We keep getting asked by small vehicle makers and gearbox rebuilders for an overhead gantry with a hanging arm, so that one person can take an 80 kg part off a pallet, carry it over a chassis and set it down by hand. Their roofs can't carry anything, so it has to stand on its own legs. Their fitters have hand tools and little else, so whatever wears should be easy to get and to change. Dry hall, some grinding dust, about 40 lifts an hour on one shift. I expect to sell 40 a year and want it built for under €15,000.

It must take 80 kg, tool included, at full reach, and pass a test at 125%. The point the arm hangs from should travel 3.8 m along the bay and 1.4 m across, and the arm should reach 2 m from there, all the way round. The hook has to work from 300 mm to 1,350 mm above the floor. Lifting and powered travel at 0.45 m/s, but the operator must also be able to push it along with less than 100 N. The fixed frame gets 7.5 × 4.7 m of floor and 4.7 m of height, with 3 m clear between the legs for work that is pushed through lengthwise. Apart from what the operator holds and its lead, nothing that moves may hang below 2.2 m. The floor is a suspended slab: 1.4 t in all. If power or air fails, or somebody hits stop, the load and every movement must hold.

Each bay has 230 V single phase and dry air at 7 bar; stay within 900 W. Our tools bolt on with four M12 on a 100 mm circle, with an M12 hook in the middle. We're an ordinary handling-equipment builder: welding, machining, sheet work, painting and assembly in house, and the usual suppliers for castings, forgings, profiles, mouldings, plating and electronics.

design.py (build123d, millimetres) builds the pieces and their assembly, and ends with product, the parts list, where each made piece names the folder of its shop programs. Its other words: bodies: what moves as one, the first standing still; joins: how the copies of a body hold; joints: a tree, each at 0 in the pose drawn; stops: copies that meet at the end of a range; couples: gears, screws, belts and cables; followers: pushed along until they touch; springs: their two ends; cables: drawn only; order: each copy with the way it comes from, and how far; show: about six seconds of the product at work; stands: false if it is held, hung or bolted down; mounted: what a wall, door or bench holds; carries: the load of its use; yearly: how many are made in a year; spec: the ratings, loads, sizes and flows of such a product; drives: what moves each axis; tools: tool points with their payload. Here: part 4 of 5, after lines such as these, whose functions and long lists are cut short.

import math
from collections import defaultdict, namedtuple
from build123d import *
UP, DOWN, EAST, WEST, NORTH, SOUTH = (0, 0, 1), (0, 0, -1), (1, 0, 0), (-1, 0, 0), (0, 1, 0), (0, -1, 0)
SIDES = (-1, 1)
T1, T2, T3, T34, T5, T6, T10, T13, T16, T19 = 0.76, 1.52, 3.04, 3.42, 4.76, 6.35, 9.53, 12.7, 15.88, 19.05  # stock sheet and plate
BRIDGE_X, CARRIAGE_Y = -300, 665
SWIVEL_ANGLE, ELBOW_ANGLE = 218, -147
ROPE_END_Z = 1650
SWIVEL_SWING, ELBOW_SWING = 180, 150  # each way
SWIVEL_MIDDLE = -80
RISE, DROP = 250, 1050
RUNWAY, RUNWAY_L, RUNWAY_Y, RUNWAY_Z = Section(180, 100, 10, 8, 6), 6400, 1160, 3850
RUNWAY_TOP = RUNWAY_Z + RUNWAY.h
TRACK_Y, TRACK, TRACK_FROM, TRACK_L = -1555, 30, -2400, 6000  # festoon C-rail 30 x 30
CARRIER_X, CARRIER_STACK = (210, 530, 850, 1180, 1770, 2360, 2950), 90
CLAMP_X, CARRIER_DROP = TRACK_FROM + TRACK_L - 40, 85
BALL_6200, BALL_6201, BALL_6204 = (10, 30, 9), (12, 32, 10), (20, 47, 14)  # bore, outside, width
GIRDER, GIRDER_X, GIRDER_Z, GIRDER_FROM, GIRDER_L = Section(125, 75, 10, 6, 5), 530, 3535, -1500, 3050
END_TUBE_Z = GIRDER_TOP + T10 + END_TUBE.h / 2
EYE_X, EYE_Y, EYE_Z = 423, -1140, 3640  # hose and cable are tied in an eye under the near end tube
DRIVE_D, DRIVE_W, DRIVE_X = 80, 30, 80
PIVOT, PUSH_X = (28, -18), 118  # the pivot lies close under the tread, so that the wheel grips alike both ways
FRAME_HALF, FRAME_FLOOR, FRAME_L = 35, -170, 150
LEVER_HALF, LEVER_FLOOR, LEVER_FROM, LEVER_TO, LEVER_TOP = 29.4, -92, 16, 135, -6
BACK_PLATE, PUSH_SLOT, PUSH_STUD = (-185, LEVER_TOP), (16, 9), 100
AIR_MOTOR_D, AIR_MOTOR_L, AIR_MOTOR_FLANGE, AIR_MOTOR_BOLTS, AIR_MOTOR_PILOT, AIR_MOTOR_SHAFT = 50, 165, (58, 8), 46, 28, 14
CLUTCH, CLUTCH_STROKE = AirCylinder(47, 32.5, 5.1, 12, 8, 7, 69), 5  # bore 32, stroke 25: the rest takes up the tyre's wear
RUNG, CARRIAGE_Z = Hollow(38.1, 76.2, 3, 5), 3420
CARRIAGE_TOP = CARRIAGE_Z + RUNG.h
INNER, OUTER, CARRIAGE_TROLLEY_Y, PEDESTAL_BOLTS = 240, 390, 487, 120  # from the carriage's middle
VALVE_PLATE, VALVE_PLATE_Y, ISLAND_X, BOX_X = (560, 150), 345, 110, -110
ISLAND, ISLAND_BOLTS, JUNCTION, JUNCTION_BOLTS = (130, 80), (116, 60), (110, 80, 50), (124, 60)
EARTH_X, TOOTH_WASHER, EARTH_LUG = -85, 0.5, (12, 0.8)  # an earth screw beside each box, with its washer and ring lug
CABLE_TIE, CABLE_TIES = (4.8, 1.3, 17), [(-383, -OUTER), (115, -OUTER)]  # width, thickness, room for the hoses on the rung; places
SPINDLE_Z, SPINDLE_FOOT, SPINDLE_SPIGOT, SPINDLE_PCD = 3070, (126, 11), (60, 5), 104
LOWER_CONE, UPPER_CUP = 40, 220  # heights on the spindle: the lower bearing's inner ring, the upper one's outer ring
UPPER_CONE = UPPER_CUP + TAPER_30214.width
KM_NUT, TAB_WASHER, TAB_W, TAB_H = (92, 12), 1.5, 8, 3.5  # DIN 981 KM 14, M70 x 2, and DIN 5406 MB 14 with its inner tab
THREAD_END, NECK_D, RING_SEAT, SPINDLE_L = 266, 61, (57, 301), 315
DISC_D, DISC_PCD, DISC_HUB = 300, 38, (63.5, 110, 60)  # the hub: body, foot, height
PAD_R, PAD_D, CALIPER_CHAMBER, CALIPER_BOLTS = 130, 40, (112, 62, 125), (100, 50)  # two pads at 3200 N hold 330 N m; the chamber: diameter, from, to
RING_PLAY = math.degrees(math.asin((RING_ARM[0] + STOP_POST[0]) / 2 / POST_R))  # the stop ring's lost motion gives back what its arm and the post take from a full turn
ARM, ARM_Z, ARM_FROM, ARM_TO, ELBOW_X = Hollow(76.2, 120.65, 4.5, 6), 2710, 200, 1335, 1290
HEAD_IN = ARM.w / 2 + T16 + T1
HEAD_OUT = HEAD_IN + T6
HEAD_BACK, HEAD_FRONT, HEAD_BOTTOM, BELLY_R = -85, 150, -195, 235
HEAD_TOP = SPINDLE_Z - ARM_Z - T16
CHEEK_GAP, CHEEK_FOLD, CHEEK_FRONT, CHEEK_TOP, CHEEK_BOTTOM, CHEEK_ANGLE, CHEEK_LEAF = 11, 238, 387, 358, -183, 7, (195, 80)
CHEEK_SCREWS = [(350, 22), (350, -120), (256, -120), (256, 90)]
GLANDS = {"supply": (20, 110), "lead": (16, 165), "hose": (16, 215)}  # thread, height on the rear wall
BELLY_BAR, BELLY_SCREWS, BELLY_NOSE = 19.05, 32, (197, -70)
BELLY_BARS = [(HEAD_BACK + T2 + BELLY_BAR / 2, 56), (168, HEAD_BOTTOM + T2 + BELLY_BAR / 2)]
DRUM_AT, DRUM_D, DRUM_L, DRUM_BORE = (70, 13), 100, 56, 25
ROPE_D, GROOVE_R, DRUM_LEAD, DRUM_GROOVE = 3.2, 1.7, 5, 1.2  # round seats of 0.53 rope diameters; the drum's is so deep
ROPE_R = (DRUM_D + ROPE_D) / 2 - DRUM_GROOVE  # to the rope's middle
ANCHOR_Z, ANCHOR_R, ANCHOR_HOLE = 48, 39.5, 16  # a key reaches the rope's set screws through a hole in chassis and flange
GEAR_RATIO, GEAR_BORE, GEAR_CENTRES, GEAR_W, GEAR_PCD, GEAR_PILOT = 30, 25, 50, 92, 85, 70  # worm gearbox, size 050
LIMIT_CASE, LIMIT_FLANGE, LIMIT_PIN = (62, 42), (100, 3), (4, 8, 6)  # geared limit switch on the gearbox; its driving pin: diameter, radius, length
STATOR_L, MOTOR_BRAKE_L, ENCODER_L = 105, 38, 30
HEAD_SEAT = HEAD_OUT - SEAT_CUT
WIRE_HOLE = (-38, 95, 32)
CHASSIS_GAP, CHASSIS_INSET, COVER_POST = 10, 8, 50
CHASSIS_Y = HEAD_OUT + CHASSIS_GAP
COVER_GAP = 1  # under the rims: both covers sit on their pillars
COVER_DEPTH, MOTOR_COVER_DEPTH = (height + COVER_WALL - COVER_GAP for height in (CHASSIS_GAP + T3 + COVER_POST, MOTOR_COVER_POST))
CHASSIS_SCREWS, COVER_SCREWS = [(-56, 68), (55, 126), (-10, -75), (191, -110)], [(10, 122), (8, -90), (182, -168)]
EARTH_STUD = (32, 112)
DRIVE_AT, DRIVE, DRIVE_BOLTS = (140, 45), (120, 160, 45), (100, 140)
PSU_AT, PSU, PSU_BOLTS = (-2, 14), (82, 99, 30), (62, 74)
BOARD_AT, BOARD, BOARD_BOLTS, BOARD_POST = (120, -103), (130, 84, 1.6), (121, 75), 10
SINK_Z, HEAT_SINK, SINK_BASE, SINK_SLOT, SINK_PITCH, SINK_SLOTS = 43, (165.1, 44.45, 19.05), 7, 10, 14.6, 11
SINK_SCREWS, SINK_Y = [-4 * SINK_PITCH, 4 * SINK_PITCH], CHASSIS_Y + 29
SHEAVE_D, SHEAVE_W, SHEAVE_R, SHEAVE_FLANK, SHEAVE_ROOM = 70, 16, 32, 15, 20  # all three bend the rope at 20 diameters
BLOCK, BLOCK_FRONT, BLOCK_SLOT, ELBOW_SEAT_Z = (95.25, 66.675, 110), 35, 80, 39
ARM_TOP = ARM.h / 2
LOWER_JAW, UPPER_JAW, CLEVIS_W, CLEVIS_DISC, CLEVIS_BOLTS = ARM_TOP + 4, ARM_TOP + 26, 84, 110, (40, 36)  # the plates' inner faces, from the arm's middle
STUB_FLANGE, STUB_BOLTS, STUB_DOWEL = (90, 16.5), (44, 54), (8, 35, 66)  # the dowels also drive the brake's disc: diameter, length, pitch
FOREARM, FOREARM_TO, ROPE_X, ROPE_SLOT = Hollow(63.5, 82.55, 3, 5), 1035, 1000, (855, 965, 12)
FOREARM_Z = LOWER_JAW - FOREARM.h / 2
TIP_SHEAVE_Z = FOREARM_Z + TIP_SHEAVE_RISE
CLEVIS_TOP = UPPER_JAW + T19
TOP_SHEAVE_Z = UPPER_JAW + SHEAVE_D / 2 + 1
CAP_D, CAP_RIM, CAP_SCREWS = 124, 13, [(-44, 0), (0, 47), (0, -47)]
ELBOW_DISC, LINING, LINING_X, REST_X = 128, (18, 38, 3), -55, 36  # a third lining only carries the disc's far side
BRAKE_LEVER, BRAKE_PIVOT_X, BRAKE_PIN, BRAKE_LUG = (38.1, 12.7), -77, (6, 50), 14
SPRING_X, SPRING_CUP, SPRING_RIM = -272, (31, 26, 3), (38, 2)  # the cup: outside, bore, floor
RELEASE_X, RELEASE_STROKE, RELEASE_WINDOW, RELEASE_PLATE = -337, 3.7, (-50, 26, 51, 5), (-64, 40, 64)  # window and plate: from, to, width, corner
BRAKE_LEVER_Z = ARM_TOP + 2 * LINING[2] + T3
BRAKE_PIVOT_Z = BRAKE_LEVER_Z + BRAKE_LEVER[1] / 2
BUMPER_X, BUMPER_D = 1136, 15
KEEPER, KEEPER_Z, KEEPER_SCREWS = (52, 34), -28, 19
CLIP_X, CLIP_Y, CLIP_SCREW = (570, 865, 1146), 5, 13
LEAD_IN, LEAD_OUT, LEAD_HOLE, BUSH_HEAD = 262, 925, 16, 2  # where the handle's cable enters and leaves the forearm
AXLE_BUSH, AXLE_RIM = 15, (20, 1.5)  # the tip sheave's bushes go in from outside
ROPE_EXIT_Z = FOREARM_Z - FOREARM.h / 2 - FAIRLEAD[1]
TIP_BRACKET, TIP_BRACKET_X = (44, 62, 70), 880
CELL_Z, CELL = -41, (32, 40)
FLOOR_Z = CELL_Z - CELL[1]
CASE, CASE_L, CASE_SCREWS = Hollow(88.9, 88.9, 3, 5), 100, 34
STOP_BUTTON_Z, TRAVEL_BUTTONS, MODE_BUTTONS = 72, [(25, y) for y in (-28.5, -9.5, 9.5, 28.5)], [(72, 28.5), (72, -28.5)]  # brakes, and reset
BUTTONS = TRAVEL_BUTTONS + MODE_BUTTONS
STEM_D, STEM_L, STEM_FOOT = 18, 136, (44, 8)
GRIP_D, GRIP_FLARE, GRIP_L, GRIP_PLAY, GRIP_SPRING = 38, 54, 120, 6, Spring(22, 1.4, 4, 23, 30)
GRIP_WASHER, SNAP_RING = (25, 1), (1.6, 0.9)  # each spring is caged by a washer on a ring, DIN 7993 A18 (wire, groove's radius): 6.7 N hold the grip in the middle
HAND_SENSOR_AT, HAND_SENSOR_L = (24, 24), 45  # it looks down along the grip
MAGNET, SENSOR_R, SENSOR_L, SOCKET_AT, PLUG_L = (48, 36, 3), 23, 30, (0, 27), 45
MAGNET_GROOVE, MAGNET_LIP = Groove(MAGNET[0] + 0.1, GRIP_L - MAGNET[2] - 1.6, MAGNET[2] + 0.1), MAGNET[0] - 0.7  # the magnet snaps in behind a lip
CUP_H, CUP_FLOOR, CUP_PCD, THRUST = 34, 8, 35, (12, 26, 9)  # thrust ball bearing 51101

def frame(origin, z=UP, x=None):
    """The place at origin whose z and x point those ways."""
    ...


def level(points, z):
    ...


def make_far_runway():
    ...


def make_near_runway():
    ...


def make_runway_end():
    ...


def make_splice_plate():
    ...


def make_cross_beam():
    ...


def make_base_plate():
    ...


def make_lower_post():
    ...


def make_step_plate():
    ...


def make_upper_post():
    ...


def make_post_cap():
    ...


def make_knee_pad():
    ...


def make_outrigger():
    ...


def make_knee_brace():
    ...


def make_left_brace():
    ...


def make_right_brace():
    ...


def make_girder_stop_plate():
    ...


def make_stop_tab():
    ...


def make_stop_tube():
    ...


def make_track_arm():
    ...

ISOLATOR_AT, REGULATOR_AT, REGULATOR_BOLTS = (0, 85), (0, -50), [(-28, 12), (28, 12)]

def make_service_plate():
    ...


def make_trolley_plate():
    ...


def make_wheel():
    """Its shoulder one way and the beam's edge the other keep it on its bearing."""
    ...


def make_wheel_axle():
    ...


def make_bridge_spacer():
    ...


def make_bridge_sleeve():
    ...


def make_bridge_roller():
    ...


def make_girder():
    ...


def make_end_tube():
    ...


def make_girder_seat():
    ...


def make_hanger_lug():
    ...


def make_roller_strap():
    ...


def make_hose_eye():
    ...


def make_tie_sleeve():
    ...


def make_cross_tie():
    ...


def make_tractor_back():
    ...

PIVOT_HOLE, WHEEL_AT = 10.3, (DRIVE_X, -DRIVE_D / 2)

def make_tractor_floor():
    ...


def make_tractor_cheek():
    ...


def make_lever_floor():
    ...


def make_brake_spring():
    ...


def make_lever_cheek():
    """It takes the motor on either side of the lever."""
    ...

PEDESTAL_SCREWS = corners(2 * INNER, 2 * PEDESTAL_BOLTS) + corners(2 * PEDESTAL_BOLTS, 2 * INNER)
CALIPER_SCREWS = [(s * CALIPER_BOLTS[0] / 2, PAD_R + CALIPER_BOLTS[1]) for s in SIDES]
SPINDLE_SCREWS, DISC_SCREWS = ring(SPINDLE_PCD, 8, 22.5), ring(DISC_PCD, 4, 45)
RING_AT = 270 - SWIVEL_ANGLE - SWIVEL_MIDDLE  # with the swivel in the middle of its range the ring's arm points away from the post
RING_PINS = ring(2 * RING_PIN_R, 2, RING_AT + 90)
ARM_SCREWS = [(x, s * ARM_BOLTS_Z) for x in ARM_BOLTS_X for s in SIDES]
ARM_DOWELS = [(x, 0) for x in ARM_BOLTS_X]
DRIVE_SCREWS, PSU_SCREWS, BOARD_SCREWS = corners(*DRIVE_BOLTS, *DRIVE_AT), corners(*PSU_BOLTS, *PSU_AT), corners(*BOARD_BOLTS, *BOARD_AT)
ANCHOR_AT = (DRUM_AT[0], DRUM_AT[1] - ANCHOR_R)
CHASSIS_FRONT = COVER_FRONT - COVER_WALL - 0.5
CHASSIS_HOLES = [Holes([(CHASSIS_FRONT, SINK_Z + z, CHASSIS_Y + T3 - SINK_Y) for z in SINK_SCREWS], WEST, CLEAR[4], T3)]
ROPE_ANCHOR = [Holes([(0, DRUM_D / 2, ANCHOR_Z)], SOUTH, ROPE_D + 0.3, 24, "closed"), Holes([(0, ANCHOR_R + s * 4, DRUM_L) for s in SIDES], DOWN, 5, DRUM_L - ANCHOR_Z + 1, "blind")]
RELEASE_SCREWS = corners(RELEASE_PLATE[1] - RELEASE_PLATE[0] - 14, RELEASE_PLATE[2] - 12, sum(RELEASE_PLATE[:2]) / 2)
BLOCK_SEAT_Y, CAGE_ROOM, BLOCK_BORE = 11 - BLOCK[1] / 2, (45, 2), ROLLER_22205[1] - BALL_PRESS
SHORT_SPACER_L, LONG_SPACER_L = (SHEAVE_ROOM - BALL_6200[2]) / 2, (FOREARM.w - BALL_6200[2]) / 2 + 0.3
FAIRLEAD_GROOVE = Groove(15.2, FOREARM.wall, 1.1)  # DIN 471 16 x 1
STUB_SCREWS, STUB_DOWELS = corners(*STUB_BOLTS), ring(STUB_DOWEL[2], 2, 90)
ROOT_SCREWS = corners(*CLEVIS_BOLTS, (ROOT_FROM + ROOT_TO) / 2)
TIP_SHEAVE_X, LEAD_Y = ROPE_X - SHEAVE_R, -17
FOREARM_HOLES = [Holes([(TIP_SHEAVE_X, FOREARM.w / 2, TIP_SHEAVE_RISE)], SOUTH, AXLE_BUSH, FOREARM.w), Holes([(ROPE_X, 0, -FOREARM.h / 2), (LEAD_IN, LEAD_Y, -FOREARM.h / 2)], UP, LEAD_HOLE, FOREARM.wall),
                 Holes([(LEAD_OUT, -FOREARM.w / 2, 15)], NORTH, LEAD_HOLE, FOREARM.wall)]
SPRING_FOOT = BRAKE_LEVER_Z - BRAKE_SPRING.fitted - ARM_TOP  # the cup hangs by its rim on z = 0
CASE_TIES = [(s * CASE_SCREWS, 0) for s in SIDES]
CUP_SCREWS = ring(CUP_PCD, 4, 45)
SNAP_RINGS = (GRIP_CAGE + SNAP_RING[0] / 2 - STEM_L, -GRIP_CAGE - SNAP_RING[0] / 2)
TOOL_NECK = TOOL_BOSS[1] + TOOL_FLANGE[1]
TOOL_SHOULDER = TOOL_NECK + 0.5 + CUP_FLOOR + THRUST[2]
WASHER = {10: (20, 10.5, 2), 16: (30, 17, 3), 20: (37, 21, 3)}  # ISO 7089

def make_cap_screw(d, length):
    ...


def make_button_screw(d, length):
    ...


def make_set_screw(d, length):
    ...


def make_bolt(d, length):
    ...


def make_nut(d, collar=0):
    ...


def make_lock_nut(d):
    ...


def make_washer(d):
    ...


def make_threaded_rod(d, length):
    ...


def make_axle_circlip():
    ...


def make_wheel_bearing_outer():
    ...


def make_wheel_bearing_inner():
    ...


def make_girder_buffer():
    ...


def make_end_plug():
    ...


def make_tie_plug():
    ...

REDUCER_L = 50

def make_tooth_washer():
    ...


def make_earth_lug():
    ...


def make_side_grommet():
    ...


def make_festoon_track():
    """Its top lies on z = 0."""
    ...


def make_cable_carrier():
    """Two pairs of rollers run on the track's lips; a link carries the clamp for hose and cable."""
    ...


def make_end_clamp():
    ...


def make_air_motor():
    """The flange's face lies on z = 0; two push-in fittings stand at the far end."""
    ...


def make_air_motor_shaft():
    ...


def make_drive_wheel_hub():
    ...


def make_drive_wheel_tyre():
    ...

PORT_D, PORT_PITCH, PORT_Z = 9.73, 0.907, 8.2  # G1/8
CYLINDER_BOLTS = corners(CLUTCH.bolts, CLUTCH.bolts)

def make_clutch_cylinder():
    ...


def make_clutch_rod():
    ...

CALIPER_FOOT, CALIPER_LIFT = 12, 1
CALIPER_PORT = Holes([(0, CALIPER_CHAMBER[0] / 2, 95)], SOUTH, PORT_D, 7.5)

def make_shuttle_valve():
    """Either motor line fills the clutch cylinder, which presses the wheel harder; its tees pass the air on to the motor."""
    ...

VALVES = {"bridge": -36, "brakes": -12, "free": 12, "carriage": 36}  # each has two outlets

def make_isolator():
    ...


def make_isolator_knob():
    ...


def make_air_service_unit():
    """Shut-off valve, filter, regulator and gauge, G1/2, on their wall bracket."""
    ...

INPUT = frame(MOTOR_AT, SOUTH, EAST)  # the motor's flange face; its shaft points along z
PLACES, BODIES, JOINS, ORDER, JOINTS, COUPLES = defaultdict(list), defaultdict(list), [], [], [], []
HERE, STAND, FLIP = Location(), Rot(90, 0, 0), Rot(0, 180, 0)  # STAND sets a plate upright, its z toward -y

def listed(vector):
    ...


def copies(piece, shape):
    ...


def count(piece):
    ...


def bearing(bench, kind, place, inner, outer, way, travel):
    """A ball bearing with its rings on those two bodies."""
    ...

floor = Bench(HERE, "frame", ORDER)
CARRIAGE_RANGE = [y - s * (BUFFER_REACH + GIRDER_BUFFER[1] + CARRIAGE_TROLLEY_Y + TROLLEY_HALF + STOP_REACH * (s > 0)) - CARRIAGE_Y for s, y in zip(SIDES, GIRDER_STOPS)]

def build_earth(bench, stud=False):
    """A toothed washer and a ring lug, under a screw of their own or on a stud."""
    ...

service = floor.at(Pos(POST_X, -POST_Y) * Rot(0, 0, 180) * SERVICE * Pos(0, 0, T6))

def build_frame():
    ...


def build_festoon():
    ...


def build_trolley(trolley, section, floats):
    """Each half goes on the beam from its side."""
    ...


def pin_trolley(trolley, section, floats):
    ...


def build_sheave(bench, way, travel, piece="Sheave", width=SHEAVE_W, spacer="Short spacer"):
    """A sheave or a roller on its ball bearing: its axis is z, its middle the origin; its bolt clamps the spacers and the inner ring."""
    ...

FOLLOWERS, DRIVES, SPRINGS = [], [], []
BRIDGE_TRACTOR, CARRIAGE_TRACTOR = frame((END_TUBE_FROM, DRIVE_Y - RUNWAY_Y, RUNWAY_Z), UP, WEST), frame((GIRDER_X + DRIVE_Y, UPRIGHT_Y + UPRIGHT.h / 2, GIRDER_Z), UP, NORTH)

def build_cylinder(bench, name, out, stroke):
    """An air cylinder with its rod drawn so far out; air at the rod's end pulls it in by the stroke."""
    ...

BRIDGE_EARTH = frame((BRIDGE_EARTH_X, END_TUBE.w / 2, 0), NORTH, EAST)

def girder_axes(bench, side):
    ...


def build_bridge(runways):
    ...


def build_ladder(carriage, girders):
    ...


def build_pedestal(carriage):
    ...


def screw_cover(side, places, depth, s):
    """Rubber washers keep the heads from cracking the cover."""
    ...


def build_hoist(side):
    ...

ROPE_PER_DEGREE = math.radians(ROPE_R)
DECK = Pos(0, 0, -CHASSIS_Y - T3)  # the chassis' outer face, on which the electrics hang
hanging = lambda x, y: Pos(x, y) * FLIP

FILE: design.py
def build_electrics(side):
    deck = side.aside(DECK)
    deck.put("Chassis")
    deck.put("Chassis grommet", hanging(*WIRE_HOLE[:2]), way=DOWN, travel=10)
    deck.put("Heat sink", frame((CHASSIS_FRONT, SINK_Z, CHASSIS_Y + T3 - SINK_Y), EAST, NORTH), way=EAST)
    deck.bolt("Cap screw M4x16", [(x + SINK_BASE, y, z) for x, y, z in CHASSIS_HOLES[0].points], EAST, SINK_BASE + T3)
    build_earth(deck.at(hanging(*EARTH_STUD) * Rot(0, 0, -90)), stud=True)
    deck.put("Servo drive", hanging(*DRIVE_AT), way=DOWN)
    deck.put("Power supply", hanging(*PSU_AT) * Rot(0, 0, 90), way=DOWN)
    deck.put(f"Standoff M3x{BOARD_POST}", *[hanging(*p) for p in BOARD_SCREWS], way=DOWN)
    deck.put(f"Standoff M4x{COVER_POST}", *[hanging(*p) for p in COVER_SCREWS], way=DOWN)
    deck.screw("Button screw M4x8", level(DRIVE_SCREWS + COVER_SCREWS, T3))
    deck.screw("Button screw M3x6", level(PSU_SCREWS + BOARD_SCREWS, T3))
    deck.put("Control board", hanging(*BOARD_AT) * Pos(0, 0, BOARD_POST), way=DOWN)
    deck.screw("Button screw M3x6", level(BOARD_SCREWS, -BOARD_POST - BOARD[2]), DOWN)
    side.put("Chassis spacer", *[Pos(x, y, -CHASSIS_Y) for x, y in CHASSIS_SCREWS], way=DOWN)
    side.bring(deck, "electrics", DOWN, 100)
    side.screw("Cap screw M4x20", level(CHASSIS_SCREWS, -CHASSIS_Y - T3), DOWN)


def close_head(head):
    """The rope is reeved from the tip, pushed into the drum from below and clamped; then the covers go on."""
    side = head.at(STAND)
    side.at(body="drum").screw("Set screw M5x6", [(DRUM_AT[0], DRUM_AT[1] - r, DRUM_L / 2 - ANCHOR_Z - ROPE_D / 2 - 6) for _, r, _ in ROPE_ANCHOR[1].points], DOWN)
    side.put("Chassis plug", DECK * hanging(*ANCHOR_AT), way=DOWN, travel=10)
    side.put("Control cover", Pos(0, 0, -HEAD_OUT - COVER_GAP), way=DOWN, travel=100)
    screw_cover(side, COVER_SCREWS, COVER_DEPTH, -1)
    head.put("Belly band", Pos(0, 0, HEAD_BOTTOM), way=DOWN, travel=300)
    head.screw("Button screw M5x12", [(HEAD_BACK, s * BELLY_SCREWS, BELLY_BARS[0][1]) for s in SIDES], WEST)
    head.screw("Button screw M5x12", [(BELLY_BARS[1][0], s * BELLY_SCREWS, HEAD_BOTTOM) for s in SIDES], DOWN)

def build_arm(head):
    arm = head.aside()
    tube = arm.put("Main arm")
    pads = [arm.put("Arm pad", Pos(0, s * ARM.w / 2 + T16 * (s > 0)) * STAND, way=(0, s, 0), weld=tube) for s in SIDES]
    elbow = arm.at(Pos(ELBOW_X, 0))
    housing = elbow.put("Elbow block", way=EAST, travel=120, weld=tube)
    elbow.put("Brake lug", *[Pos(BRAKE_PIVOT_X, s * (BRAKE_LEVER[0] / 2 + 0.3) + T6 * (s > 0), ARM_TOP) * STAND for s in SIDES], weld=tube)
    for s in SIDES:
        JOINS.append([bearing(elbow, "Elbow", frame((0, 0, s * ELBOW_SEAT_Z), (0, 0, s)), "elbow", head.body, (0, 0, s), 60)[1], *housing, "press"])
        arm.put("Elbow bumper", frame((BUMPER_X, s * ARM.w / 2, 0), (0, s, 0)), way=(0, s, 0))
    build_sheave(elbow.at(Pos(-SHEAVE_R, 0) * STAND), EAST, 130)
    elbow.screw("Cap screw M10x55", [(-SHEAVE_R, BLOCK_SEAT_Y, 0)], SOUTH)
    elbow.put("Rope keeper", frame((BLOCK_FRONT, 0, KEEPER_Z), EAST, NORTH), way=EAST)
    elbow.screw("Button screw M4x8", [(BLOCK_FRONT + T2, s * KEEPER_SCREWS, KEEPER_Z) for s in SIDES], EAST)
    JOINS.extend([lining, *tube, "glue"] for lining in elbow.put("Brake lining", *[Pos(x, 0, ARM_TOP) for x in (LINING_X, REST_X)]))
    arm.put("Cable clip", *[frame((x, CLIP_Y + CLIP_SCREW, -ARM_TOP), DOWN, SOUTH) for x in CLIP_X], way=DOWN)
    arm.screw("Button screw M4x6", [(x, CLIP_Y, -ARM_TOP - 1.8) for x in CLIP_X], DOWN)
    head.bring(arm, "arm", EAST, 250)
    for s in SIDES:
        head.put("Arm shim", Pos(0, s * HEAD_IN + T1 * (s < 0)) * STAND, way=EAST, travel=180)
    for s, pad in zip(SIDES, pads):
        head.screw("Bolt M12x20", [(x, s * HEAD_OUT, z) for x, z in ARM_SCREWS], (0, s, 0))
        head.put("Arm dowel", *[frame((x, s * (HEAD_OUT + 4), z), (0, -s, 0)) for x, z in ARM_DOWELS], way=(0, s, 0), travel=30, press=pad)


def build_elbow_brake(elbow, fore):
    release, top = elbow.aside(Pos(RELEASE_X, 0, ARM_TOP)), BRAKE_LEVER_Z + BRAKE_LEVER[1]
    rod = build_cylinder(release.at(Pos(0, 0, -CLUTCH.length) * Rot(0, 0, -90)), "elbow brake", top - ARM_TOP - CLUTCH.nose, RELEASE_STROKE)  # its other port stays open to the air
    release.put("Release plate")
    release.screw("Countersunk screw M6x16", level(CYLINDER_BOLTS, T5))
    elbow.bring(release, "release cylinder", UP, 100)
    elbow.screw("Button screw M4x10", [(RELEASE_X + x, y, ARM_TOP + T5) for x, y in RELEASE_SCREWS])
    elbow.put("Spring cup", Pos(SPRING_X, 0, ARM_TOP), travel=100)
    spring = elbow.put("Brake spring", Pos(SPRING_X, 0, ARM_TOP + SPRING_FOOT), travel=100)[0]
    fore.put("Elbow disc", Pos(0, 0, ARM_TOP + LINING[2]))
    swing = math.degrees(RELEASE_STROKE / (BRAKE_PIVOT_X - RELEASE_X))
    lever = elbow.aside(body=elbow.joint("hinge", "elbow brake lever", (BRAKE_PIVOT_X, 0, BRAKE_PIVOT_Z), NORTH, range=[-1.1 * swing, 0]))
    bar = lever.put("Brake lever", Pos(0, 0, BRAKE_PIVOT_Z))
    JOINS.append([*lever.put("Brake lining", Pos(LINING_X, 0, BRAKE_LEVER_Z - LINING[2]), way=DOWN), *bar, "glue"])
    elbow.bring(lever, "brake lever")
    elbow.put("Brake pin", frame((BRAKE_PIVOT_X, BRAKE_PIN[1] / 2, BRAKE_PIVOT_Z), SOUTH), way=NORTH, press=["Brake lug-1", "Brake lug-2"])
    puller = elbow.at(Pos(RELEASE_X, 0, top), rod)
    FOLLOWERS.append({"joint": lever.body, "between": [*bar, *puller.put("Large washer", travel=15)], "toward": 1})
    puller.screw("Button screw M8x12", [(0, 0, 2)])
    SPRINGS.append({"copy": spring, "from": [elbow.body, elbow.point(SPRING_X, 0, ARM_TOP + SPRING_FOOT)], "to": [lever.body, elbow.point(SPRING_X, 0, BRAKE_LEVER_Z)]})


SOCKET_ON_BRACKET = frame((TIP_BRACKET_X, -FOREARM.w / 2 - T3 - 4 - TIP_BRACKET[2] + 22, FOREARM_Z - 30 - 4 - T3), DOWN)


def build_socket(bench):
    """An M12 socket in a 3 mm panel, with the spiral cable's plug."""
    bench.put("Socket", travel=30)
    bench.put("Socket nut", Pos(0, 0, -T3), way=DOWN, travel=20)
    bench.put("Plug", Pos(0, 0, 4), travel=20)


def build_forearm(head):
    elbow = head.at(Pos(ELBOW_X, 0))
    swing = [-ELBOW_SWING - ELBOW_ANGLE, ELBOW_SWING - ELBOW_ANGLE]
    fore = elbow.at(Rot(0, 0, ELBOW_ANGLE), elbow.joint("hinge", "elbow", range=swing, holds_by=["Brake lining-3", "Elbow disc-1"]))
    build_elbow_brake(elbow, fore)
    beam = fore.aside()
    tube = beam.put("Forearm", Pos(0, 0, FOREARM_Z), way=EAST, weld=beam.put("Forearm root"))
    beam.put("Tip bracket", Pos(TIP_BRACKET_X, -FOREARM.w / 2, FOREARM_Z - 30) * STAND, way=SOUTH, weld=tube)
    axle, grip = beam.at(Pos(TIP_SHEAVE_X, 0, TIP_SHEAVE_Z) * STAND), BALL_6200[2] + 2 * (LONG_SPACER_L + AXLE_RIM[1])
    build_sheave(axle, EAST, FOREARM_TO - TIP_SHEAVE_X + SHEAVE_D, spacer=None)
    for s in SIDES:
        axle.put("Long spacer", frame((0, 0, s * (grip / 2 - AXLE_RIM[1])), (0, 0, -s)), way=(0, 0, s), travel=35)
    axle.bolt("Bolt M10x80", [(0, 0, -grip / 2)], DOWN, grip)
    fairlead = beam.at(Pos(ROPE_X, 0, FOREARM_Z - FOREARM.h / 2))
    fairlead.put("Rope bush", way=DOWN, travel=10)
    fairlead.put("Bush circlip", Pos(0, 0, FAIRLEAD_GROOVE.z) * Rot(0, 0, 90), path=[(0, 0, 8), (60, 0, 0)])
    beam.put("Tip plug", frame((FOREARM_TO, 0, FOREARM_Z), EAST, NORTH), way=EAST, press=tube)
    for (x, y, z), out in ((FOREARM_HOLES[1].points[1], DOWN), (FOREARM_HOLES[2].points[0], SOUTH)):
        beam.put("Lead grommet", frame((x, y, FOREARM_Z + z), out), way=out, travel=10)
    build_socket(beam.at(SOCKET_ON_BRACKET))
    lower = fore.aside()
    lower.put("Stub axle", frame((0, 0, -LOWER_JAW), DOWN), press=lower.put("Lower clevis", Pos(0, 0, -LOWER_JAW - T19)))
    fore.bring(lower, "clevis", DOWN)
    fore.bring(beam, "forearm", UP, 170)
    fore.screw("Countersunk screw M10x35", level(ROOT_SCREWS, -LOWER_JAW - T19), DOWN)
    upper = fore.aside(Pos(0, 0, UPPER_JAW))
    upper.put("Sheave lug", *[Pos(SHEAVE_R, s * SHEAVE_ROOM / 2 + T6 * (s > 0), T19) * STAND for s in SIDES], weld=upper.put("Upper clevis"))
    upper.put("Axle dowel", *[Pos(x, y, BRAKE_LEVER_Z - LINING[2] - T3 + 0.4 - UPPER_JAW) for x, y in STUB_DOWELS], way=DOWN, press=upper.put("Top axle", way=DOWN))
    upper.screw("Countersunk screw M8x30", level(STUB_SCREWS, -STUB_FLANGE[1]), DOWN)
    fore.bring(upper, "clevis")
    fore.screw("Countersunk screw M10x35", level(ROOT_SCREWS, CLEVIS_TOP))
    build_sheave(fore.at(Pos(SHEAVE_R, 0, TOP_SHEAVE_Z) * STAND), NORTH, 80)
    fore.bolt("Bolt M10x45", [(SHEAVE_R, SHEAVE_ROOM / 2 + T6, TOP_SHEAVE_Z)], NORTH, SHEAVE_ROOM + 2 * T6)
    fore.put("Elbow cap", Pos(0, 0, CLEVIS_TOP), travel=100)
    fore.screw("Cap screw M4x12", level(CAP_SCREWS, CLEVIS_TOP + 5))
    return fore


def build_head(carriage):
    head = carriage.aside(Pos(0, 0, ARM_Z) * Rot(0, 0, SWIVEL_ANGLE), "swivel")
    side = head.at(STAND)
    top = head.put("Head plate", Pos(0, 0, HEAD_TOP))
    plates = side.put("Gear side", Pos(0, 0, HEAD_IN), weld=top)
    inner = head.put("Front wall", frame((HEAD_FRONT - T5, 0, 0), EAST, NORTH), way=NORTH, travel=150, weld=top + plates)
    inner += head.put("Rear wall", frame((HEAD_BACK, 0, 0), EAST, NORTH), way=NORTH, travel=150, weld=top + plates)
    inner += head.put("Belly bar", *[frame((x, 0, z), way, NORTH) for (x, z), way in zip(BELLY_BARS, (WEST, DOWN))], way=NORTH, travel=150, weld=plates)
    side.put("Bearing side", Pos(0, 0, -HEAD_OUT), way=DOWN, weld=top + inner)
    spindle = head.at(Pos(0, 0, SPINDLE_Z - ARM_Z))
    spindle.put("Swivel spindle")
    spindle.screw("Cap screw M10x25", level(SPINDLE_SCREWS, SPINDLE_FOOT[1]))
    build_arm(head)
    for s, piece in ((-1, "Near cheek"), (1, "Far cheek")):
        out = (0, 0, s)
        side.put("Side grommet", frame((*WIRE_HOLE[:2], s * HEAD_OUT), out), way=out, travel=15)
        side.put("Cheek spacer", *[frame((x, y, s * HEAD_OUT), out) for x, y in CHEEK_SCREWS], way=out)
        side.put(piece, Pos(0, 0, s * (HEAD_OUT + CHEEK_GAP) - T3 * (s < 0)), way=out)
        side.screw("Button screw M6x20", level(CHEEK_SCREWS, s * (HEAD_OUT + CHEEK_GAP + T3)), out)
    for d, z in GLANDS.values():
        head.put("Supply gland" if d == 20 else "Lead gland", frame((HEAD_BACK, 0, z), WEST), way=WEST, travel=30)
    build_hoist(side)
    build_electrics(side)
    return head


def build_swivel(pedestal, head):
    pedestal.joint("hinge", head.body, (0, 0, SPINDLE_Z), range=[SWIVEL_MIDDLE + s * SWIVEL_SWING for s in SIDES], holds_by=["Brake piston-1", "Brake disc-1"])
    pedestal.bring(head, "head", DOWN, 400)
    spindle = pedestal.at(Pos(0, 0, SPINDLE_Z) * Rot(0, 0, SWIVEL_ANGLE), head.body)
    JOINS.append(["Swivel bearing cone-1", "Swivel spindle-1", "press"])
    spindle.put("Swivel bearing cone", Pos(0, 0, UPPER_CUP), travel=150)
    spindle.put("Tab washer", Pos(0, 0, UPPER_CONE), travel=150)
    spindle.put("Swivel nut", Pos(0, 0, UPPER_CONE + TAB_WASHER), travel=150)
    play = spindle.joint("hinge", "stop ring", (0, 0, RING_SEAT[1]), range=[-RING_PLAY, RING_PLAY])
    FOLLOWERS.append({"joint": play, "between": [*spindle.put("Stop ring", Pos(0, 0, RING_SEAT[1]) * Rot(0, 0, RING_AT), body=play), "Stop post-1"], "pushed": True})
    spindle.put("Disc hub", Pos(0, 0, SPINDLE_L))
    spindle.screw("Cap screw M12x25", level(RING_PINS, SPINDLE_L + T13))
    spindle.put("Brake disc", Pos(0, 0, SPINDLE_L + DISC_HUB[2]))
    spindle.screw("Cap screw M12x90", level(DISC_SCREWS, SPINDLE_L + DISC_HUB[2] + T13))
    brake = pedestal.aside(Pos(0, PAD_R, CARRIAGE_Z))
    piston = brake.joint("slide", "swivel brake", (0, 0, CALIPER_CHAMBER[1]), range=[0, CALIPER_LIFT])
    by = brake.fit([brake.lay("Brake caliper"), brake.lay("Brake piston", body=piston)])
    brake.put("Air fitting", frame(CALIPER_PORT.points[0], NORTH), way=NORTH, travel=20)
    pedestal.bring(brake, "swivel brake", NORTH, 80)
    pedestal.screw("Cap screw M12x30", level(CALIPER_SCREWS, CARRIAGE_Z + CALIPER_FOOT))
    DRIVES.append({"joint": piston, "by": by, "rated": 4200, "peak": 5500, "speed": 20})  # bore 100 against its springs: with its friction at 6 bar, and at 7 bar


def build_carriage(hung, girders):
    body = hung.joint("slide", "carriage", (0, CARRIAGE_Y, GIRDER_Z), NORTH, range=CARRIAGE_RANGE)
    carriage = hung.aside(Pos(0, CARRIAGE_Y), body)
    build_ladder(carriage, girders)
    pedestal = build_pedestal(carriage)
    head = build_head(carriage)
    fore = build_forearm(head)
    close_head(head)
    build_swivel(pedestal, head)
    carriage.bring(pedestal, "pedestal", DOWN, 200)
    carriage.put("Washer M16", *[Pos(x, y, CARRIAGE_TOP) for x, y in PEDESTAL_SCREWS], travel=15)
    carriage.screw("Bolt M16x100", level(PEDESTAL_SCREWS, CARRIAGE_TOP + WASHER[16][2]))
    trolleys = [(girder_axes(hung.at(body=body), s).at(Pos(CARRIAGE_Y + t * CARRIAGE_TROLLEY_Y, 0)), GIRDER, s < 0) for s in SIDES for t in SIDES]
    for trolley in trolleys:
        build_trolley(*trolley)
    hung.bring(carriage, "carriage", DOWN, 300)
    for trolley in trolleys:
        pin_trolley(*trolley)
    return carriage, head, fore


def build_handle(fore):
    x, y, _ = fore.point(ROPE_X, 0)
    body = fore.joint("cord", "lift", (ROPE_X, 0, ROPE_EXIT_Z), DOWN, range=[-RISE, DROP])
    COUPLES.append({"follows": body, "drive": "drum", "ratio": ROPE_PER_DEGREE, "drum": "Rope drum-1"})
    handle = floor.aside(Pos(x, y, ROPE_END_Z), body)
    stem = handle.at(Pos(0, 0, FLOOR_Z - T5))
    stem.put("Handle stem")
    cup = stem.aside(Pos(0, 0, -STEM_L - STEM_FOOT[1] - CUP_H))
    tool = cup.at(Pos(0, 0, -TOOL_NECK - 0.5), cup.joint("hinge", "tool swivel"))
    cup.put("Swivel cup")
    cup.fit([cup.lay("Thrust bearing seat", Pos(0, 0, CUP_FLOOR)), cup.lay("Thrust bearing washer", Pos(0, 0, CUP_FLOOR), tool.body)])
    tool.put("Tool flange", way=DOWN)
    tool.put("Lock nut M10", Pos(0, 0, TOOL_SHOULDER), travel=30)
    tool.put("Hook", way=DOWN, travel=30)
    stem.bring(cup, "tool swivel", DOWN)
    stem.screw("Cap screw M4x16", level(CUP_SCREWS, -STEM_L))
    grip = stem.aside(Pos(0, 0, -GRIP_PLAY - GRIP_L), stem.joint("slide", "grip", (0, 0, -STEM_L / 2), range=[-GRIP_PLAY, GRIP_PLAY]))
    JOINS.append([*grip.put("Grip"), *grip.put("Grip magnet", Pos(0, 0, MAGNET_GROOVE.z)), "snap"])
    for s, end, groove in zip(SIDES, (-STEM_L, 0), SNAP_RINGS):
        seat = end - s * GRIP_SPRING.fitted
        washer = stem.joint("slide", f"grip washer {count('Grip washer')}", (0, 0, seat), range=sorted([0, s * GRIP_PLAY]))
        parts = [("Snap ring", groove, body), ("Grip washer", seat - GRIP_WASHER[1] * (s > 0), washer), ("Grip spring", min(end, seat), body)]
        laid = {piece: stem.put(piece, Pos(0, 0, z), travel=170, body=on)[0] for piece, z, on in parts[::s]}
        FOLLOWERS.append({"joint": washer, "between": [laid["Grip washer"], "Grip-1"], "toward": -s})
        SPRINGS.append({"copy": laid["Grip spring"], "from": [body, stem.point(0, 0, end)], "to": [washer, stem.point(0, 0, seat)]})
        if s < 0:
            stem.bring(grip, "grip", UP, 170)
    sensors = stem.aside()
    sensors.put("Case floor")
    sensors.put("Grip sensor", Pos(0, SENSOR_R, 0.3))
    sensors.put("Grip sensor nut", Pos(0, SENSOR_R, T5) * FLIP, travel=SENSOR_L)
    sensors.put("Hand sensor", Pos(*HAND_SENSOR_AT))
    sensors.put("Hand sensor nut", Pos(*HAND_SENSOR_AT, T5) * FLIP, travel=HAND_SENSOR_L)
    stem.bring(sensors, "sensors")
    handle.put("Load cell", Pos(0, 0, FLOOR_Z))
    handle.put("Rope terminal")
    case = handle.aside(frame((0, 0, FLOOR_Z), SOUTH, UP))
    case.put("Handle case")
    front = case.at(Pos(0, 0, CASE.h / 2))
    front.fit([front.lay(piece, Pos(STOP_BUTTON_Z, 0)) for piece in ("Stop button", "Stop button head")])
    front.put("Stop button nut", Pos(STOP_BUTTON_Z, 0, -CASE.wall), path=[(0, 0, -35), (60, 0, 0)])
    for z, y in BUTTONS:
        front.fit([front.lay(piece, Pos(z, y)) for piece in ("Push button", "Push button cap")])
        front.put("Push button nut", Pos(z, y, -CASE.wall), path=[(0, 0, -25), (math.copysign(60, z - CASE_L / 2), 0, 0)])
    handle.bring(case, "case", UP, 120)
    lid = handle.aside(Pos(0, 0, FLOOR_Z + CASE_L))
    lid.put("Case lid")
    build_socket(lid.at(Pos(*SOCKET_AT, T3)))
    handle.screw("Threaded rod M4x115", level(CASE_TIES, FLOOR_Z - T5 + 115))
    handle.bring(lid, "lid")
    handle.put("Nut M4", *[Pos(x, y, FLOOR_Z + CASE_L + T3) for x, y in CASE_TIES], travel=15)
    floor.bring(handle, "handle", DOWN, 100)
    return handle, tool


runways = build_frame()
build_festoon()
bridge, girders = build_bridge(runways)
carriage, head, forearm = build_carriage(bridge, girders)
handle, tool = build_handle(forearm)
reducer = bridge.at(frame((435, -978, 3600), (0, 1, -0.2)))
reducer.put("Hose reducer", way=NORTH)


# ================================================================ rope, hoses and cables
# More cable ties hold hoses and cables to the uprights and in the eye
CABLES = []
BLACK, BLUE_HOSE, YELLOW_HOSE = "black rubber", "#2f6fb8 plastic", "#e3b414 plastic"
LIVE, NEUTRAL, EARTH, PLUS = "brown plastic", "blue plastic", "#8fae2a plastic", "red plastic"


def via(bench, *stops):
    """Points of a cable on that bench; a fourth entry is the way it runs there."""
    return [(bench.body, Vector(bench.point(*stop[:3])), Vector(bench.way(stop[3])) if len(stop) > 3 else None) for stop in stops]


def cable(d, finish, stops):
    chords = [(b[1] - a[1]).normalized() for a, b in zip(stops, stops[1:])]
    ways = [way or before + after for (_, _, way), before, after in zip(stops, [chords[0], *chords], [*chords, chords[-1]])]
    CABLES.append({"d": d, "finish": finish, "through": [[body, listed(point), listed(way.normalized())] for (body, point, _), way in zip(stops, ways)]})


def coil(middle, radius, pitch, first, second):
    """A helix about a smooth line, its halves on two bodies."""
    line, stops = Spline(*[point for _, point, _ in middle]), []
    steps = 6 * round(line.length / pitch)
    for k in range(steps + 1):
        ahead, angle = line % (k / steps), math.radians(60 * k)
        across = (Vector(EAST) - ahead * ahead.X).normalized()
        stops.append((first if 2 * k < steps else second, line @ (k / steps) + (across * math.cos(angle) + ahead.cross(across) * math.sin(angle)) * radius, None))
    return stops


def lay_rope():
    """3.2 mm 7 x 19 galvanised wire rope, 8.9 kN: six turns on the drum, along the arm, up through the elbow's axis, over the forearm and down from its tip."""
    def slope(a, b):
        return math.degrees(math.atan2(b[1] - a[1], b[0] - a[0]) - math.asin((a[2] - b[2]) / math.dist(a[:2], b[:2])))

    def wrap(wheel, start, end, y0=0, y1=0):
        """wheel: x, z and the rope's radius, which is negative where it runs underneath."""
        steps = math.ceil(abs(end - start) / 45)
        angles = [math.radians(start + (end - start) * k / steps) for k in range(steps + 1)]
        return [(wheel[0] - wheel[2] * math.sin(a), y0 + (y1 - y0) * k / steps, wheel[1] + wheel[2] * math.cos(a), (math.cos(a), 0, math.sin(a))) for k, a in enumerate(angles)]

    drum, elbow, anchor = (*DRUM_AT, -ROPE_R), (ELBOW_X - SHEAVE_R, 0, -SHEAVE_R), ANCHOR_Z - DRUM_L / 2
    top, tip = (SHEAVE_R, TOP_SHEAVE_Z, SHEAVE_R), (TIP_SHEAVE_X, TIP_SHEAVE_Z, SHEAVE_R)
    cable(ROPE_D, "zinc steel", via(head, *wrap(drum, 0, 6 * 360, anchor, anchor - 6 * DRUM_LEAD), *wrap(elbow, 0, 90))
          + via(forearm, *wrap(top, 90, slope(top, tip)), *wrap(tip, slope(top, tip), -90), (ROPE_X, 0, ROPE_EXIT_Z, DOWN)))
    cable(ROPE_D, "zinc steel", via(forearm, (ROPE_X, 0, ROPE_EXIT_Z, DOWN)) + via(handle, (0, 0, 0, DOWN)))


def festoon(offset):
    """From the bridge's end over the carriers to the end clamp; hose and cable lie side by side."""
    benches = [floor.at(Pos(x + offset, TRACK_Y, RUNWAY_TOP - CARRIER_DROP), f"carrier {k + 1}" if x in CARRIER_X else "frame") for k, x in enumerate((*CARRIER_X, CLAMP_X))]
    stops = via(bridge.at(Pos(GIRDER_X + offset, 0)), (-100, -1270, 3600), (-85, -1400, 3490), (-20, -1525, 3470), (-24, -1575, 3570), (-10, -1600, 3820))
    for here, there, gap in zip(benches, benches[1:], (b - a for a, b in zip(CARRIER_X, (*CARRIER_X[1:], CLAMP_X)))):
        more = gap - 320
        stops += via(here, (0, 0, 0, NORTH), (-35 + 0.1 * more, 70, -130), (-65 + 0.35 * more, 35, -320 + 0.1 * more), (0.55 * more, -10, -435 + 0.2 * more))
        stops += via(there, (-185 - 0.3 * more, -45, -345 + 0.1 * more), (-45 - 0.1 * more, -55, -115))
    return stops + via(benches[-1], (0, 0, 0, NORTH), (-60, 90, -60), (-260, 0, -170), (-480, -330, -250))


def lay_supply():
    sag = [(138, -850, 3592), (145, -650, 3545), (145, -400, 3505), (96, -100, 3494), (-21, 100, 3490), (-125, 205, 3520)]
    sag = [(bridge.body if k < 3 else carriage.body, Vector(p), None) for k, p in enumerate(sag)]
    eye = lambda x: via(bridge, (EYE_X + x, EYE_Y + 12, EYE_Z, SOUTH), (EYE_X + x, EYE_Y - 18, EYE_Z, SOUTH))
    post = lambda x: via(service, (x, 2250, 0), (x, 1680, 24), (x, 1400, 8), (x, 300, 8))
    tied = lambda k, y, way: (CABLE_TIES[k][0], CABLE_TIES[k][1] + y, CARRIAGE_TOP + 7, way)
    valves, box = (carriage.at(Pos(x, VALVE_PLATE_Y - 15, CARRIAGE_TOP + T5)) for x in (ISLAND_X, BOX_X))
    port = lambda name, s: via(valves, (VALVES[name] + 6 * s, -54, 16, SOUTH), (VALVES[name] + 6 * s, -100, 16))
    loop = lambda out: (via(carriage, (40, -300 + out, 3490), (97, -335 + out, 3420), (200, -290 + out, 3385), (262 + out, -245, 3340), (262 + out, -165, 3186))
                        + via(head, (-200, 250, 240 + out), (-235, 175, 117 + out), (-220, 80, 76 + out)))
    gland = lambda name: via(head, (HEAD_BACK - 25, 0, GLANDS[name][1], EAST), (HEAD_BACK + 8, 0, GLANDS[name][1], EAST))
    cable(12, BLUE_HOSE, via(reducer, (0, 0, 20, DOWN), (0, 0, 0, DOWN)) + eye(6) + festoon(7) + post(112) + via(service, (125, 0, 30), (112, -55, 43), (73, -68, 43, WEST)))
    cable(9.5, YELLOW_HOSE, via(reducer, (0, 0, 30, UP), (0, 0, REDUCER_L, UP)) + coil(sag, 27, 42, bridge.body, carriage.body)
          + via(carriage, tied(1, -6, WEST), (60, -350, 3530), (120, -230, 3530), (185, -100, 3515), (215, 220, 3515)) + via(valves, (112, -28, 16), (69, 0, 16, WEST)))
    girder_run = via(carriage, (-100, 100, 3515), (-20, -200, 3508), (40, -350, 3510), tied(1, 6, EAST)) + sag[::-1] + via(reducer, (-17, 0, 25))
    cable(11, BLACK, via(box, (28, -60, 24, SOUTH)) + girder_run + eye(-6) + festoon(-7) + post(97) + via(service, (97, 25, 20), (62, -10, 24), (28, 25, 24, NORTH)))
    lug = bridge.at(Pos(0, -RUNWAY_Y, END_TUBE_Z) * BRIDGE_EARTH)
    cable(2.5, EARTH, via(box, (28, -60, 31, SOUTH)) + [(body, point + Vector(0, 0, 7), way) for body, point, way in girder_run] + via(lug, (30, 70, 40), (0, EARTH_LUG[0], 2.7, SOUTH)))
    cable(11, BLACK, via(box, (-28, -60, 24, SOUTH)) + via(carriage, (-130, 60, 3525), (-50, -210, 3520)) + loop(0) + via(head, (-160, 12, 100)) + gland("supply")
          + through_wall(-6, 4.5) + via(deck, (-8, 104, -36, EAST)))
    cable(6, BLACK, via(box, (75, 0, 28, EAST)) + via(valves, (VALVES["bridge"] - 11, 0, 45, EAST)))
    for case in (box, service.at(Pos(*ISOLATOR_AT))):
        cable(2.5, EARTH, via(case, (-JUNCTION[0] / 2, 22, 28, WEST), (EARTH_X + 6, 30, 14), (EARTH_X, EARTH_LUG[0], 2.7, SOUTH)))
    cable(6, BLUE_HOSE, port("brakes", -1)[:1] + via(carriage, (70, 240, 3530), (15, 235, 3522), (0, PAD_R + CALIPER_CHAMBER[0] / 2 + 18, CARRIAGE_Z + CALIPER_PORT.points[0][2], SOUTH)))
    cable(6, BLACK, port("brakes", 1) + via(carriage, (95, 60, 3528), (10, -210, 3522)) + loop(10) + via(head, (-175, 10, 170)) + gland("hose")
          + via(head, (20, 0, 150), (135, 0, 66), (ARM_FROM + 30, 0, 44, EAST), (ELBOW_X + RELEASE_X - CLUTCH.side / 2 - 18, 0, ARM_TOP - PORT_Z, EAST)))
    tractors = bridge.at(BRIDGE_TRACTOR), carriage.at(CARRIAGE_TRACTOR)
    ends = {s: (TEE_X, -22, FRAME_FLOOR - CLUTCH.length + PORT_Z + s * 18, NORTH) for s in SIDES} | {0: (PUSH_X + CLUTCH.side / 2 + 18, 0, FRAME_FLOOR - PORT_Z, WEST)}
    for s, end in ends.items():  # both motor lines, and the thin one that pulls the wheel down off the beam
        d, (x, _, z, _) = 8 if s else 6, end
        # the bridge's hoses hang free for 1430, which is 90 more than the carriage takes at its far stop
        cable(d, BLACK, (port("bridge", s) if s else port("free", -1)) + via(carriage, (90 + 8 * s, 60, 3545), (-40 + 8 * s, -190, 3535), (-150, -245 + 8 * s, 3522), (-260, -320 + 8 * s, 3514), tied(0, 8 * s, WEST),
                                                                             (-550, -365 + 8 * s, 3514), (-612 - 8 * s, -430, 3515), (-618 - 8 * s, -565, 3550), (-645 - 8 * s, -705, 3450), (-695 - 8 * s, -915, 3335))
              + via(bridge, (-740 - 8 * s, -500, 3295), (-775 - 8 * s, -750, 3345), (-835 - 8 * s, -950, 3470)) + via(tractors[0], (x + 30 * (not s), -70, z - 25), end))
        cable(d, BLACK, (port("carriage", s) if s else port("free", 1)) + via(carriage, (220, 170 - 10 * s, 3535), (330 + 8 * s, 260, 3545), (350 + 8 * s, 460, 3515), (400 + 8 * s, 700, 3330))
              + via(tractors[1], (110 + 10 * s, 0, -285 + 15 * s) if s else (120, 50, -290), (150, -85 - 5 * s, z - 15) if s else (225, 30, -215), end))
        for tractor in tractors if s else ():
            cable(8, BLACK, via(tractor, (x, 22, z, NORTH), (x + 8 - 6 * s, 130, z + 25), (x - 4 - 8 * s, 185, -110), (DRIVE_X + 35, LEVER_HALF + AIR_MOTOR_L - 12, WHEEL_AT[1] + 8 * s, WEST)))


def through_wall(x, y):
    """Through the side plate and the chassis, off the middle of their hole."""
    return via(inside, *[(WIRE_HOLE[0] + x, WIRE_HOLE[1] + y, z, DOWN) for z in (-36, -CHASSIS_Y - T3)])


def lay_handle_lead():
    clip = lambda x, y=0: (x, CLIP_Y + CLIP_SCREW + y, -ARM.h / 2 - 7.3, EAST)
    round_cover = [(-150, 20, 160), (-158, 80, 110), (-120, 110, 10), (-50, 120, -104), (117, 120, -207), (288, 90, -243), (428, 60, -188)]
    lead = via(head, (HEAD_BACK - 25, 0, GLANDS["lead"][1], WEST), *round_cover, clip(CLIP_X[0]), (717, 20, -100), clip(CLIP_X[1]), (1000, 20, -146), clip(CLIP_X[2]), (1195, 10, -160), (1240, -25, -250))
    lead += via(forearm, (135, 15, -190), (205, 15, -110), (252, -12, -65), (LEAD_IN, LEAD_Y, FOREARM_Z - FOREARM.h / 2, UP))
    lead += via(forearm.at(Pos(0, 0, FOREARM_Z + 15)), (LEAD_IN + 60, LEAD_Y, 0, EAST), (LEAD_OUT - 90, LEAD_Y, 0, EAST), (LEAD_OUT - 26, -4, 0, EAST), (LEAD_OUT, -FOREARM.w / 2 + 4, 0, SOUTH), (LEAD_OUT - 8, -72, 10))
    tip, lid = forearm.at(SOCKET_ON_BRACKET), handle.at(Pos(*SOCKET_AT, FLOOR_Z + CASE_L + T3))
    start = via(board, (*BOARD_PLUGS["handle"], 12, UP)) + via(deck, (70, -30, -44), (55, 50, -42), (5, 88, -40)) + [(b, p, -w) for b, p, w in through_wall(5.5, 7)[::-1]]
    cable(8, BLACK, start + via(inside, (-45, 145, -12), (HEAD_BACK + 8, GLANDS["lead"][1], 0, WEST)) + lead + via(tip, (0, 0, -19, UP)))
    plumb = via(forearm, (ROPE_X, 0, -220)) + via(handle, (0, 0, 340), (0, 0, 200))
    spiral = coil(plumb[:2], 42, 125, forearm.body, handle.body) + coil(plumb[1:], 42, 17.5, handle.body, handle.body)[1:]  # the close turns pay out as the hook goes down
    cable(7, BLACK, via(tip, (0, 0, 4 + PLUG_L, UP)) + via(forearm, (940, -75, -150)) + spiral + via(lid, (8, 8, 120), (0, 0, 4 + PLUG_L, DOWN)))
    cable(3.5, EARTH, via(head, (HEAD_BACK - 3, BELLY_SCREWS, BELLY_BARS[0][1], WEST), *[(x - 5, y + 4, z - 5) for x, y, z in round_cover[2:]], (CLIP_X[0], 32, -80), (717, 34, -112), (CLIP_X[1] - 20, 0, -85), (CLIP_X[1], CLIP_Y, -ARM.h / 2 - 4.5, UP)))
    case = handle.at(Pos(0, 0, FLOOR_Z))
    pin = lambda x, y: via(lid, (x, y, -19, DOWN))
    cable(2.5, BLACK, pin(0, 3) + via(case, (0, SENSOR_R, SENSOR_L - T5, DOWN)))
    cable(2.5, BLACK, pin(0, 0) + via(case, (-22, 22, 50), (-26, 8, 28), (-CELL[0] / 2, 0, 20, EAST)))
    for s in SIDES:
        cable(1.5, PLUS, pin(s * 3.7, 0) + via(case, (s * 16, 10, 68), (s * 5, 34 - CASE.h / 2, STOP_BUTTON_Z + 3, SOUTH)))
    for z, x in TRAVEL_BUTTONS:
        cable(2.5, BLACK, pin(0, -3) + via(case, (math.copysign(20, x), 8, 58), (x, -15, 46), (x, 21 - CASE.h / 2, z + 2.5, DOWN)))
    for z, x in MODE_BUTTONS:
        cable(2.5, BLACK, pin(0, -3) + via(case, (math.copysign(20, x), 8, 66), (x, 23 - CASE.h / 2, z, SOUTH)))
    cable(2.5, BLACK, pin(0, 3) + via(case, (*HAND_SENSOR_AT, HAND_SENSOR_L - T5, DOWN)))

def lay_wiring():
    plug = lambda k, y=0: (DRIVE_AT[0] - DRIVE[0] / 2 + 13, DRIVE_AT[1] + 57 - 38 * k + y, -26, UP)  # mains, motor, encoder, control
    terminal = lambda k: (PSU_AT[0] - 33 + 9.5 * k, PSU_AT[1] + 41, 10 - PSU[2], UP)  # L, N, earth, minus, plus
    to_board = lambda name, x=0: via(board, (BOARD_PLUGS[name][0] + x, BOARD_PLUGS[name][1], 12, DOWN))
    for k, finish in enumerate((LIVE, NEUTRAL, EARTH)):
        cable(2.5, finish, via(deck, (-8, 104, -36, EAST), (70, 110 - 6 * k, -42), plug(0, 8 - 8 * k)))
        cable(2, finish, via(deck, (-8, 104, -36, EAST), (8, 92 - 3 * k, -28 - 3 * k), (terminal(k)[0] + 8, 70, -34), terminal(k)))
    cable(2.5, EARTH, via(deck, (-8, 104, -36, EAST), (4, 107, -18), (EARTH_STUD[0] - EARTH_LUG[0], EARTH_STUD[1], -2.7, EAST)))
    for k, finish in ((3, BLACK), (4, PLUS)):
        cable(2, finish, via(deck, (*terminal(k)[:3], DOWN), (36, 48 + k, -38), (40 + 2 * k, -20, -30), (130 + 5 * k, -52, -36)) + to_board("supply", 17.5 - 5 * k))
    cable(5, BLACK, via(deck, (-8, 104, -36, EAST), (52, 75, -20), (60, -30, -16), (46, -110, -30)) + to_board("valves"))
    cable(5, BLACK, via(deck, (*plug(3)[:3], DOWN), (98, -40, -44)) + to_board("drive"))
    limits = inside.at(Pos(*DRUM_AT, HEAD_SEAT + GEAR_W + LIMIT_FLANGE[1] + 2))
    cable(4, BLACK, via(limits, (-LIMIT_CASE[0] / 2, 0, 0, WEST), (-72, 2, -1), (-108, 30, -45)) + via(inside, (WIRE_HOLE[0] - 10.5, WIRE_HOLE[1] - 3.8, HEAD_OUT, DOWN)) + through_wall(-10.5, -3.8)
          + via(deck, (-62, 50, -18), (-51, -34, -32), (15, -82, -34)) + to_board("limits"))
    motor = inside.at(Pos(*DRUM_AT, HEAD_SEAT) * INPUT)
    for d, finish, start, (x, y), end in ((7, "#d9701a plastic", (-54, 0, 21 - STATOR_L), (7, -3), via(deck, (10, 82, -24), (60, 68, -42), plug(1))),
                                          (5, "#3f8f4a plastic", (-42, 0, -STATOR_L - MOTOR_BRAKE_L - 14), (1, -9), via(deck, (5, 74, -12), (52, 62, -14), (68, 32, -42), plug(2))),
                                          (4, BLACK, (-36, 0, -STATOR_L - MOTOR_BRAKE_L / 2), (-6, -7), via(deck, (-56, 50, -22), (-45, -30, -36), (20, -70, -40)) + to_board("brake"))):
        cable(d, finish, via(motor, (*start, WEST), (start[0] - 22, d - 5, start[2] + 25)) + via(inside, (WIRE_HOLE[0] + x, WIRE_HOLE[1] + y, HEAD_OUT, DOWN)) + through_wall(x, y) + end)


TEE_X = PUSH_X + CLUTCH.side / 2 + 46
BOARD_PLUGS = {"supply": (-48, 34), "drive": (-22, 34), "handle": (26, 34), "brake": (58, 16), "limits": (58, -6), "valves": (36, -35)}
inside = head.at(STAND)
deck = inside.at(DECK)
board = deck.at(hanging(*BOARD_AT) * Pos(0, 0, BOARD_POST))
lay_rope()
lay_supply()
lay_handle_lead()
lay_wiring()


if __name__ == "__main__":
    assembly = Compound(children=[
        *copies("Base plate", make_base_plate()),  # Base plate
        *copies("Lower post", make_lower_post()),  # Lower post
        *copies("Step plate", make_step_plate()),  # Step plate
        *copies("Upper post", make_upper_post()),  # Upper post
        *copies("Post cap", make_post_cap()),  # Post cap
        *copies("Knee brace", make_knee_brace()),  # Knee brace
        *copies("Knee pad", make_knee_pad()),  # Knee pad
        *copies("Left brace", make_left_brace()),  # Left brace
        *copies("Outrigger", make_outrigger()),  # Outrigger
        *copies("Right brace", make_right_brace()),  # Right brace
        *copies("Service plate", make_service_plate()),  # Service plate
        *copies("Cross beam", make_cross_beam()),  # Cross beam
        *copies("Bolt M12x45", make_bolt(12, 45)),  # Bolt M12x45
        *copies("Lock nut M12", make_lock_nut(12)),  # Lock nut M12
        *copies("Far runway", make_far_runway()),  # Far runway
        *copies("Runway end", make_runway_end()),  # Runway end
        *copies("Splice plate", make_splice_plate()),  # Splice plate
        *copies("Bolt M12x40", make_bolt(12, 40)),  # Bolt M12x40
        *copies("Near runway", make_near_runway()),  # Near runway
        *copies("Track arm", make_track_arm()),  # Track arm
        *copies("Bolt M8x25", make_bolt(8, 25)),  # Bolt M8x25
        *copies("Lock nut M8", make_lock_nut(8)),  # Lock nut M8
        *copies("Isolator", make_isolator()),  # Isolator
        *copies("Isolator knob", make_isolator_knob()),  # Isolator knob
        *copies("Air service unit", make_air_service_unit()),  # Air service unit
        *copies("Cap screw M4x10", make_cap_screw(4, 10)),  # Cap screw M4x10
        *copies("Tooth washer", make_tooth_washer()),  # Tooth washer
        *copies("Earth lug", make_earth_lug()),  # Earth lug
        *copies("Cap screw M4x6", make_cap_screw(4, 6)),  # Cap screw M4x6
        *copies("Festoon track", make_festoon_track()),  # Festoon track
        *copies("Button screw M6x16", make_button_screw(6, 16)),  # Button screw M6x16
        *copies("Lock nut M6", make_lock_nut(6)),  # Lock nut M6
        *copies("Cable carrier", make_cable_carrier()),  # Cable carrier
        *copies("End clamp", make_end_clamp()),  # End clamp
        *copies("Girder", make_girder()),  # Girder
        *copies("End tube", make_end_tube()),  # End tube
        *copies("Girder seat", make_girder_seat()),  # Girder seat
        *copies("Hanger lug", make_hanger_lug()),  # Hanger lug
        *copies("Bridge tractor back", make_tractor_back()),  # Bridge tractor back
        *copies("Bridge tractor floor", make_tractor_floor()),  # Bridge tractor floor
        *copies("Bridge tractor cheek", make_tractor_cheek()),  # Bridge tractor cheek
        *copies("Clutch cylinder", make_clutch_cylinder()),  # Clutch cylinder
        *copies("Clutch rod", make_clutch_rod()),  # Clutch rod
        *copies("Shuttle valve", make_shuttle_valve()),  # Shuttle valve
        *copies("Cap screw M6x12", make_cap_screw(6, 12)),  # Cap screw M6x12
        *copies("Threaded rod M8x100", make_threaded_rod(8, PUSH_STUD)),  # Threaded rod M8x100
        *copies("Brake spring", make_brake_spring()),  # Brake spring
        *copies("Nut M8", make_nut(8)),  # Nut M8
        *copies("Lever floor", make_lever_floor()),  # Lever floor
        *copies("Lever cheek", make_lever_cheek()),  # Lever cheek
        *copies("Drive wheel tyre", make_drive_wheel_tyre()),  # Drive wheel tyre
        *copies("Drive wheel hub", make_drive_wheel_hub()),  # Drive wheel hub
        *copies("Air motor", make_air_motor()),  # Air motor
        *copies("Air motor shaft", make_air_motor_shaft()),  # Air motor shaft
        *copies("Cap screw M5x16", make_cap_screw(5, 16)),  # Cap screw M5x16
        *copies("Set screw M5x8", make_set_screw(5, 8)),  # Set screw M5x8
        *copies("Washer M10", make_washer(10)),  # Washer M10
        *copies("Lock nut M10", make_lock_nut(10)),  # Lock nut M10
        *copies("Hose eye", make_hose_eye()),  # Hose eye
        *copies("Side grommet", make_side_grommet()),  # Side grommet
        *copies("End plug", make_end_plug()),  # End plug
        *copies("Roller strap", make_roller_strap()),  # Roller strap
        *copies("Bolt M8x90", make_bolt(8, 90)),  # Bolt M8x90
        *copies("Bridge sleeve", make_bridge_sleeve()),  # Bridge sleeve
        *copies("Bridge roller", make_bridge_roller()),  # Bridge roller
        *copies("Bolt M10x90", make_bolt(10, 90)),  # Bolt M10x90
        *copies("Bolt M10x35", make_bolt(10, 35)),  # Bolt M10x35
        *copies("Cross tie", make_cross_tie()),  # Cross tie
        *copies("Tie plug", make_tie_plug()),  # Tie plug
        *copies("Tie sleeve", make_tie_sleeve()),  # Tie sleeve
        *copies("Bolt M10x65", make_bolt(10, 65)),  # Bolt M10x65
        *copies("Girder stop plate", make_girder_stop_plate()),  # Girder stop plate
        *copies("Stop tab", make_stop_tab()),  # Stop tab
        *copies("Girder buffer", make_girder_buffer()),  # Girder buffer
        *copies("Cap screw M10x16", make_cap_screw(10, 16)),  # Cap screw M10x16
        *copies("Threaded rod M12x130", make_threaded_rod(12, 130)),  # Threaded rod M12x130
        *copies("Stop tube", make_stop_tube()),  # Stop tube
        *copies("Cap screw M10x160", make_cap_screw(10, 160)),  # Cap screw M10x160
        *copies("Threaded rod M16x95", make_threaded_rod(16, 95)),  # Threaded rod M16x95
        *copies("Threaded rod M16x120", make_threaded_rod(16, 120)),  # Threaded rod M16x120
        *copies("Lock nut M16", make_lock_nut(16)),  # Lock nut M16
        *copies("Trolley plate", make_trolley_plate()),  # Trolley plate
        *copies("Wheel axle", make_wheel_axle()),  # Wheel axle
        *copies("Button screw M8x16", make_button_screw(8, 16)),  # Button screw M8x16
        *copies("Wheel", make_wheel()),  # Wheel
        *copies("Wheel bearing inner", make_wheel_bearing_inner()),  # Wheel bearing inner
        *copies("Wheel bearing outer", make_wheel_bearing_outer()),  # Wheel bearing outer
        *copies("Axle circlip", make_axle_circlip()),  # Axle circlip
        *copies("Bridge spacer", make_bridge_spacer()),  # Bridge spacer
        *copies("Bolt M20x160", make_bolt(20, 160)),  # Bolt M20x160
        *copies("Lock nut M20", make_lock_nut(20)),  # Lock nut M20
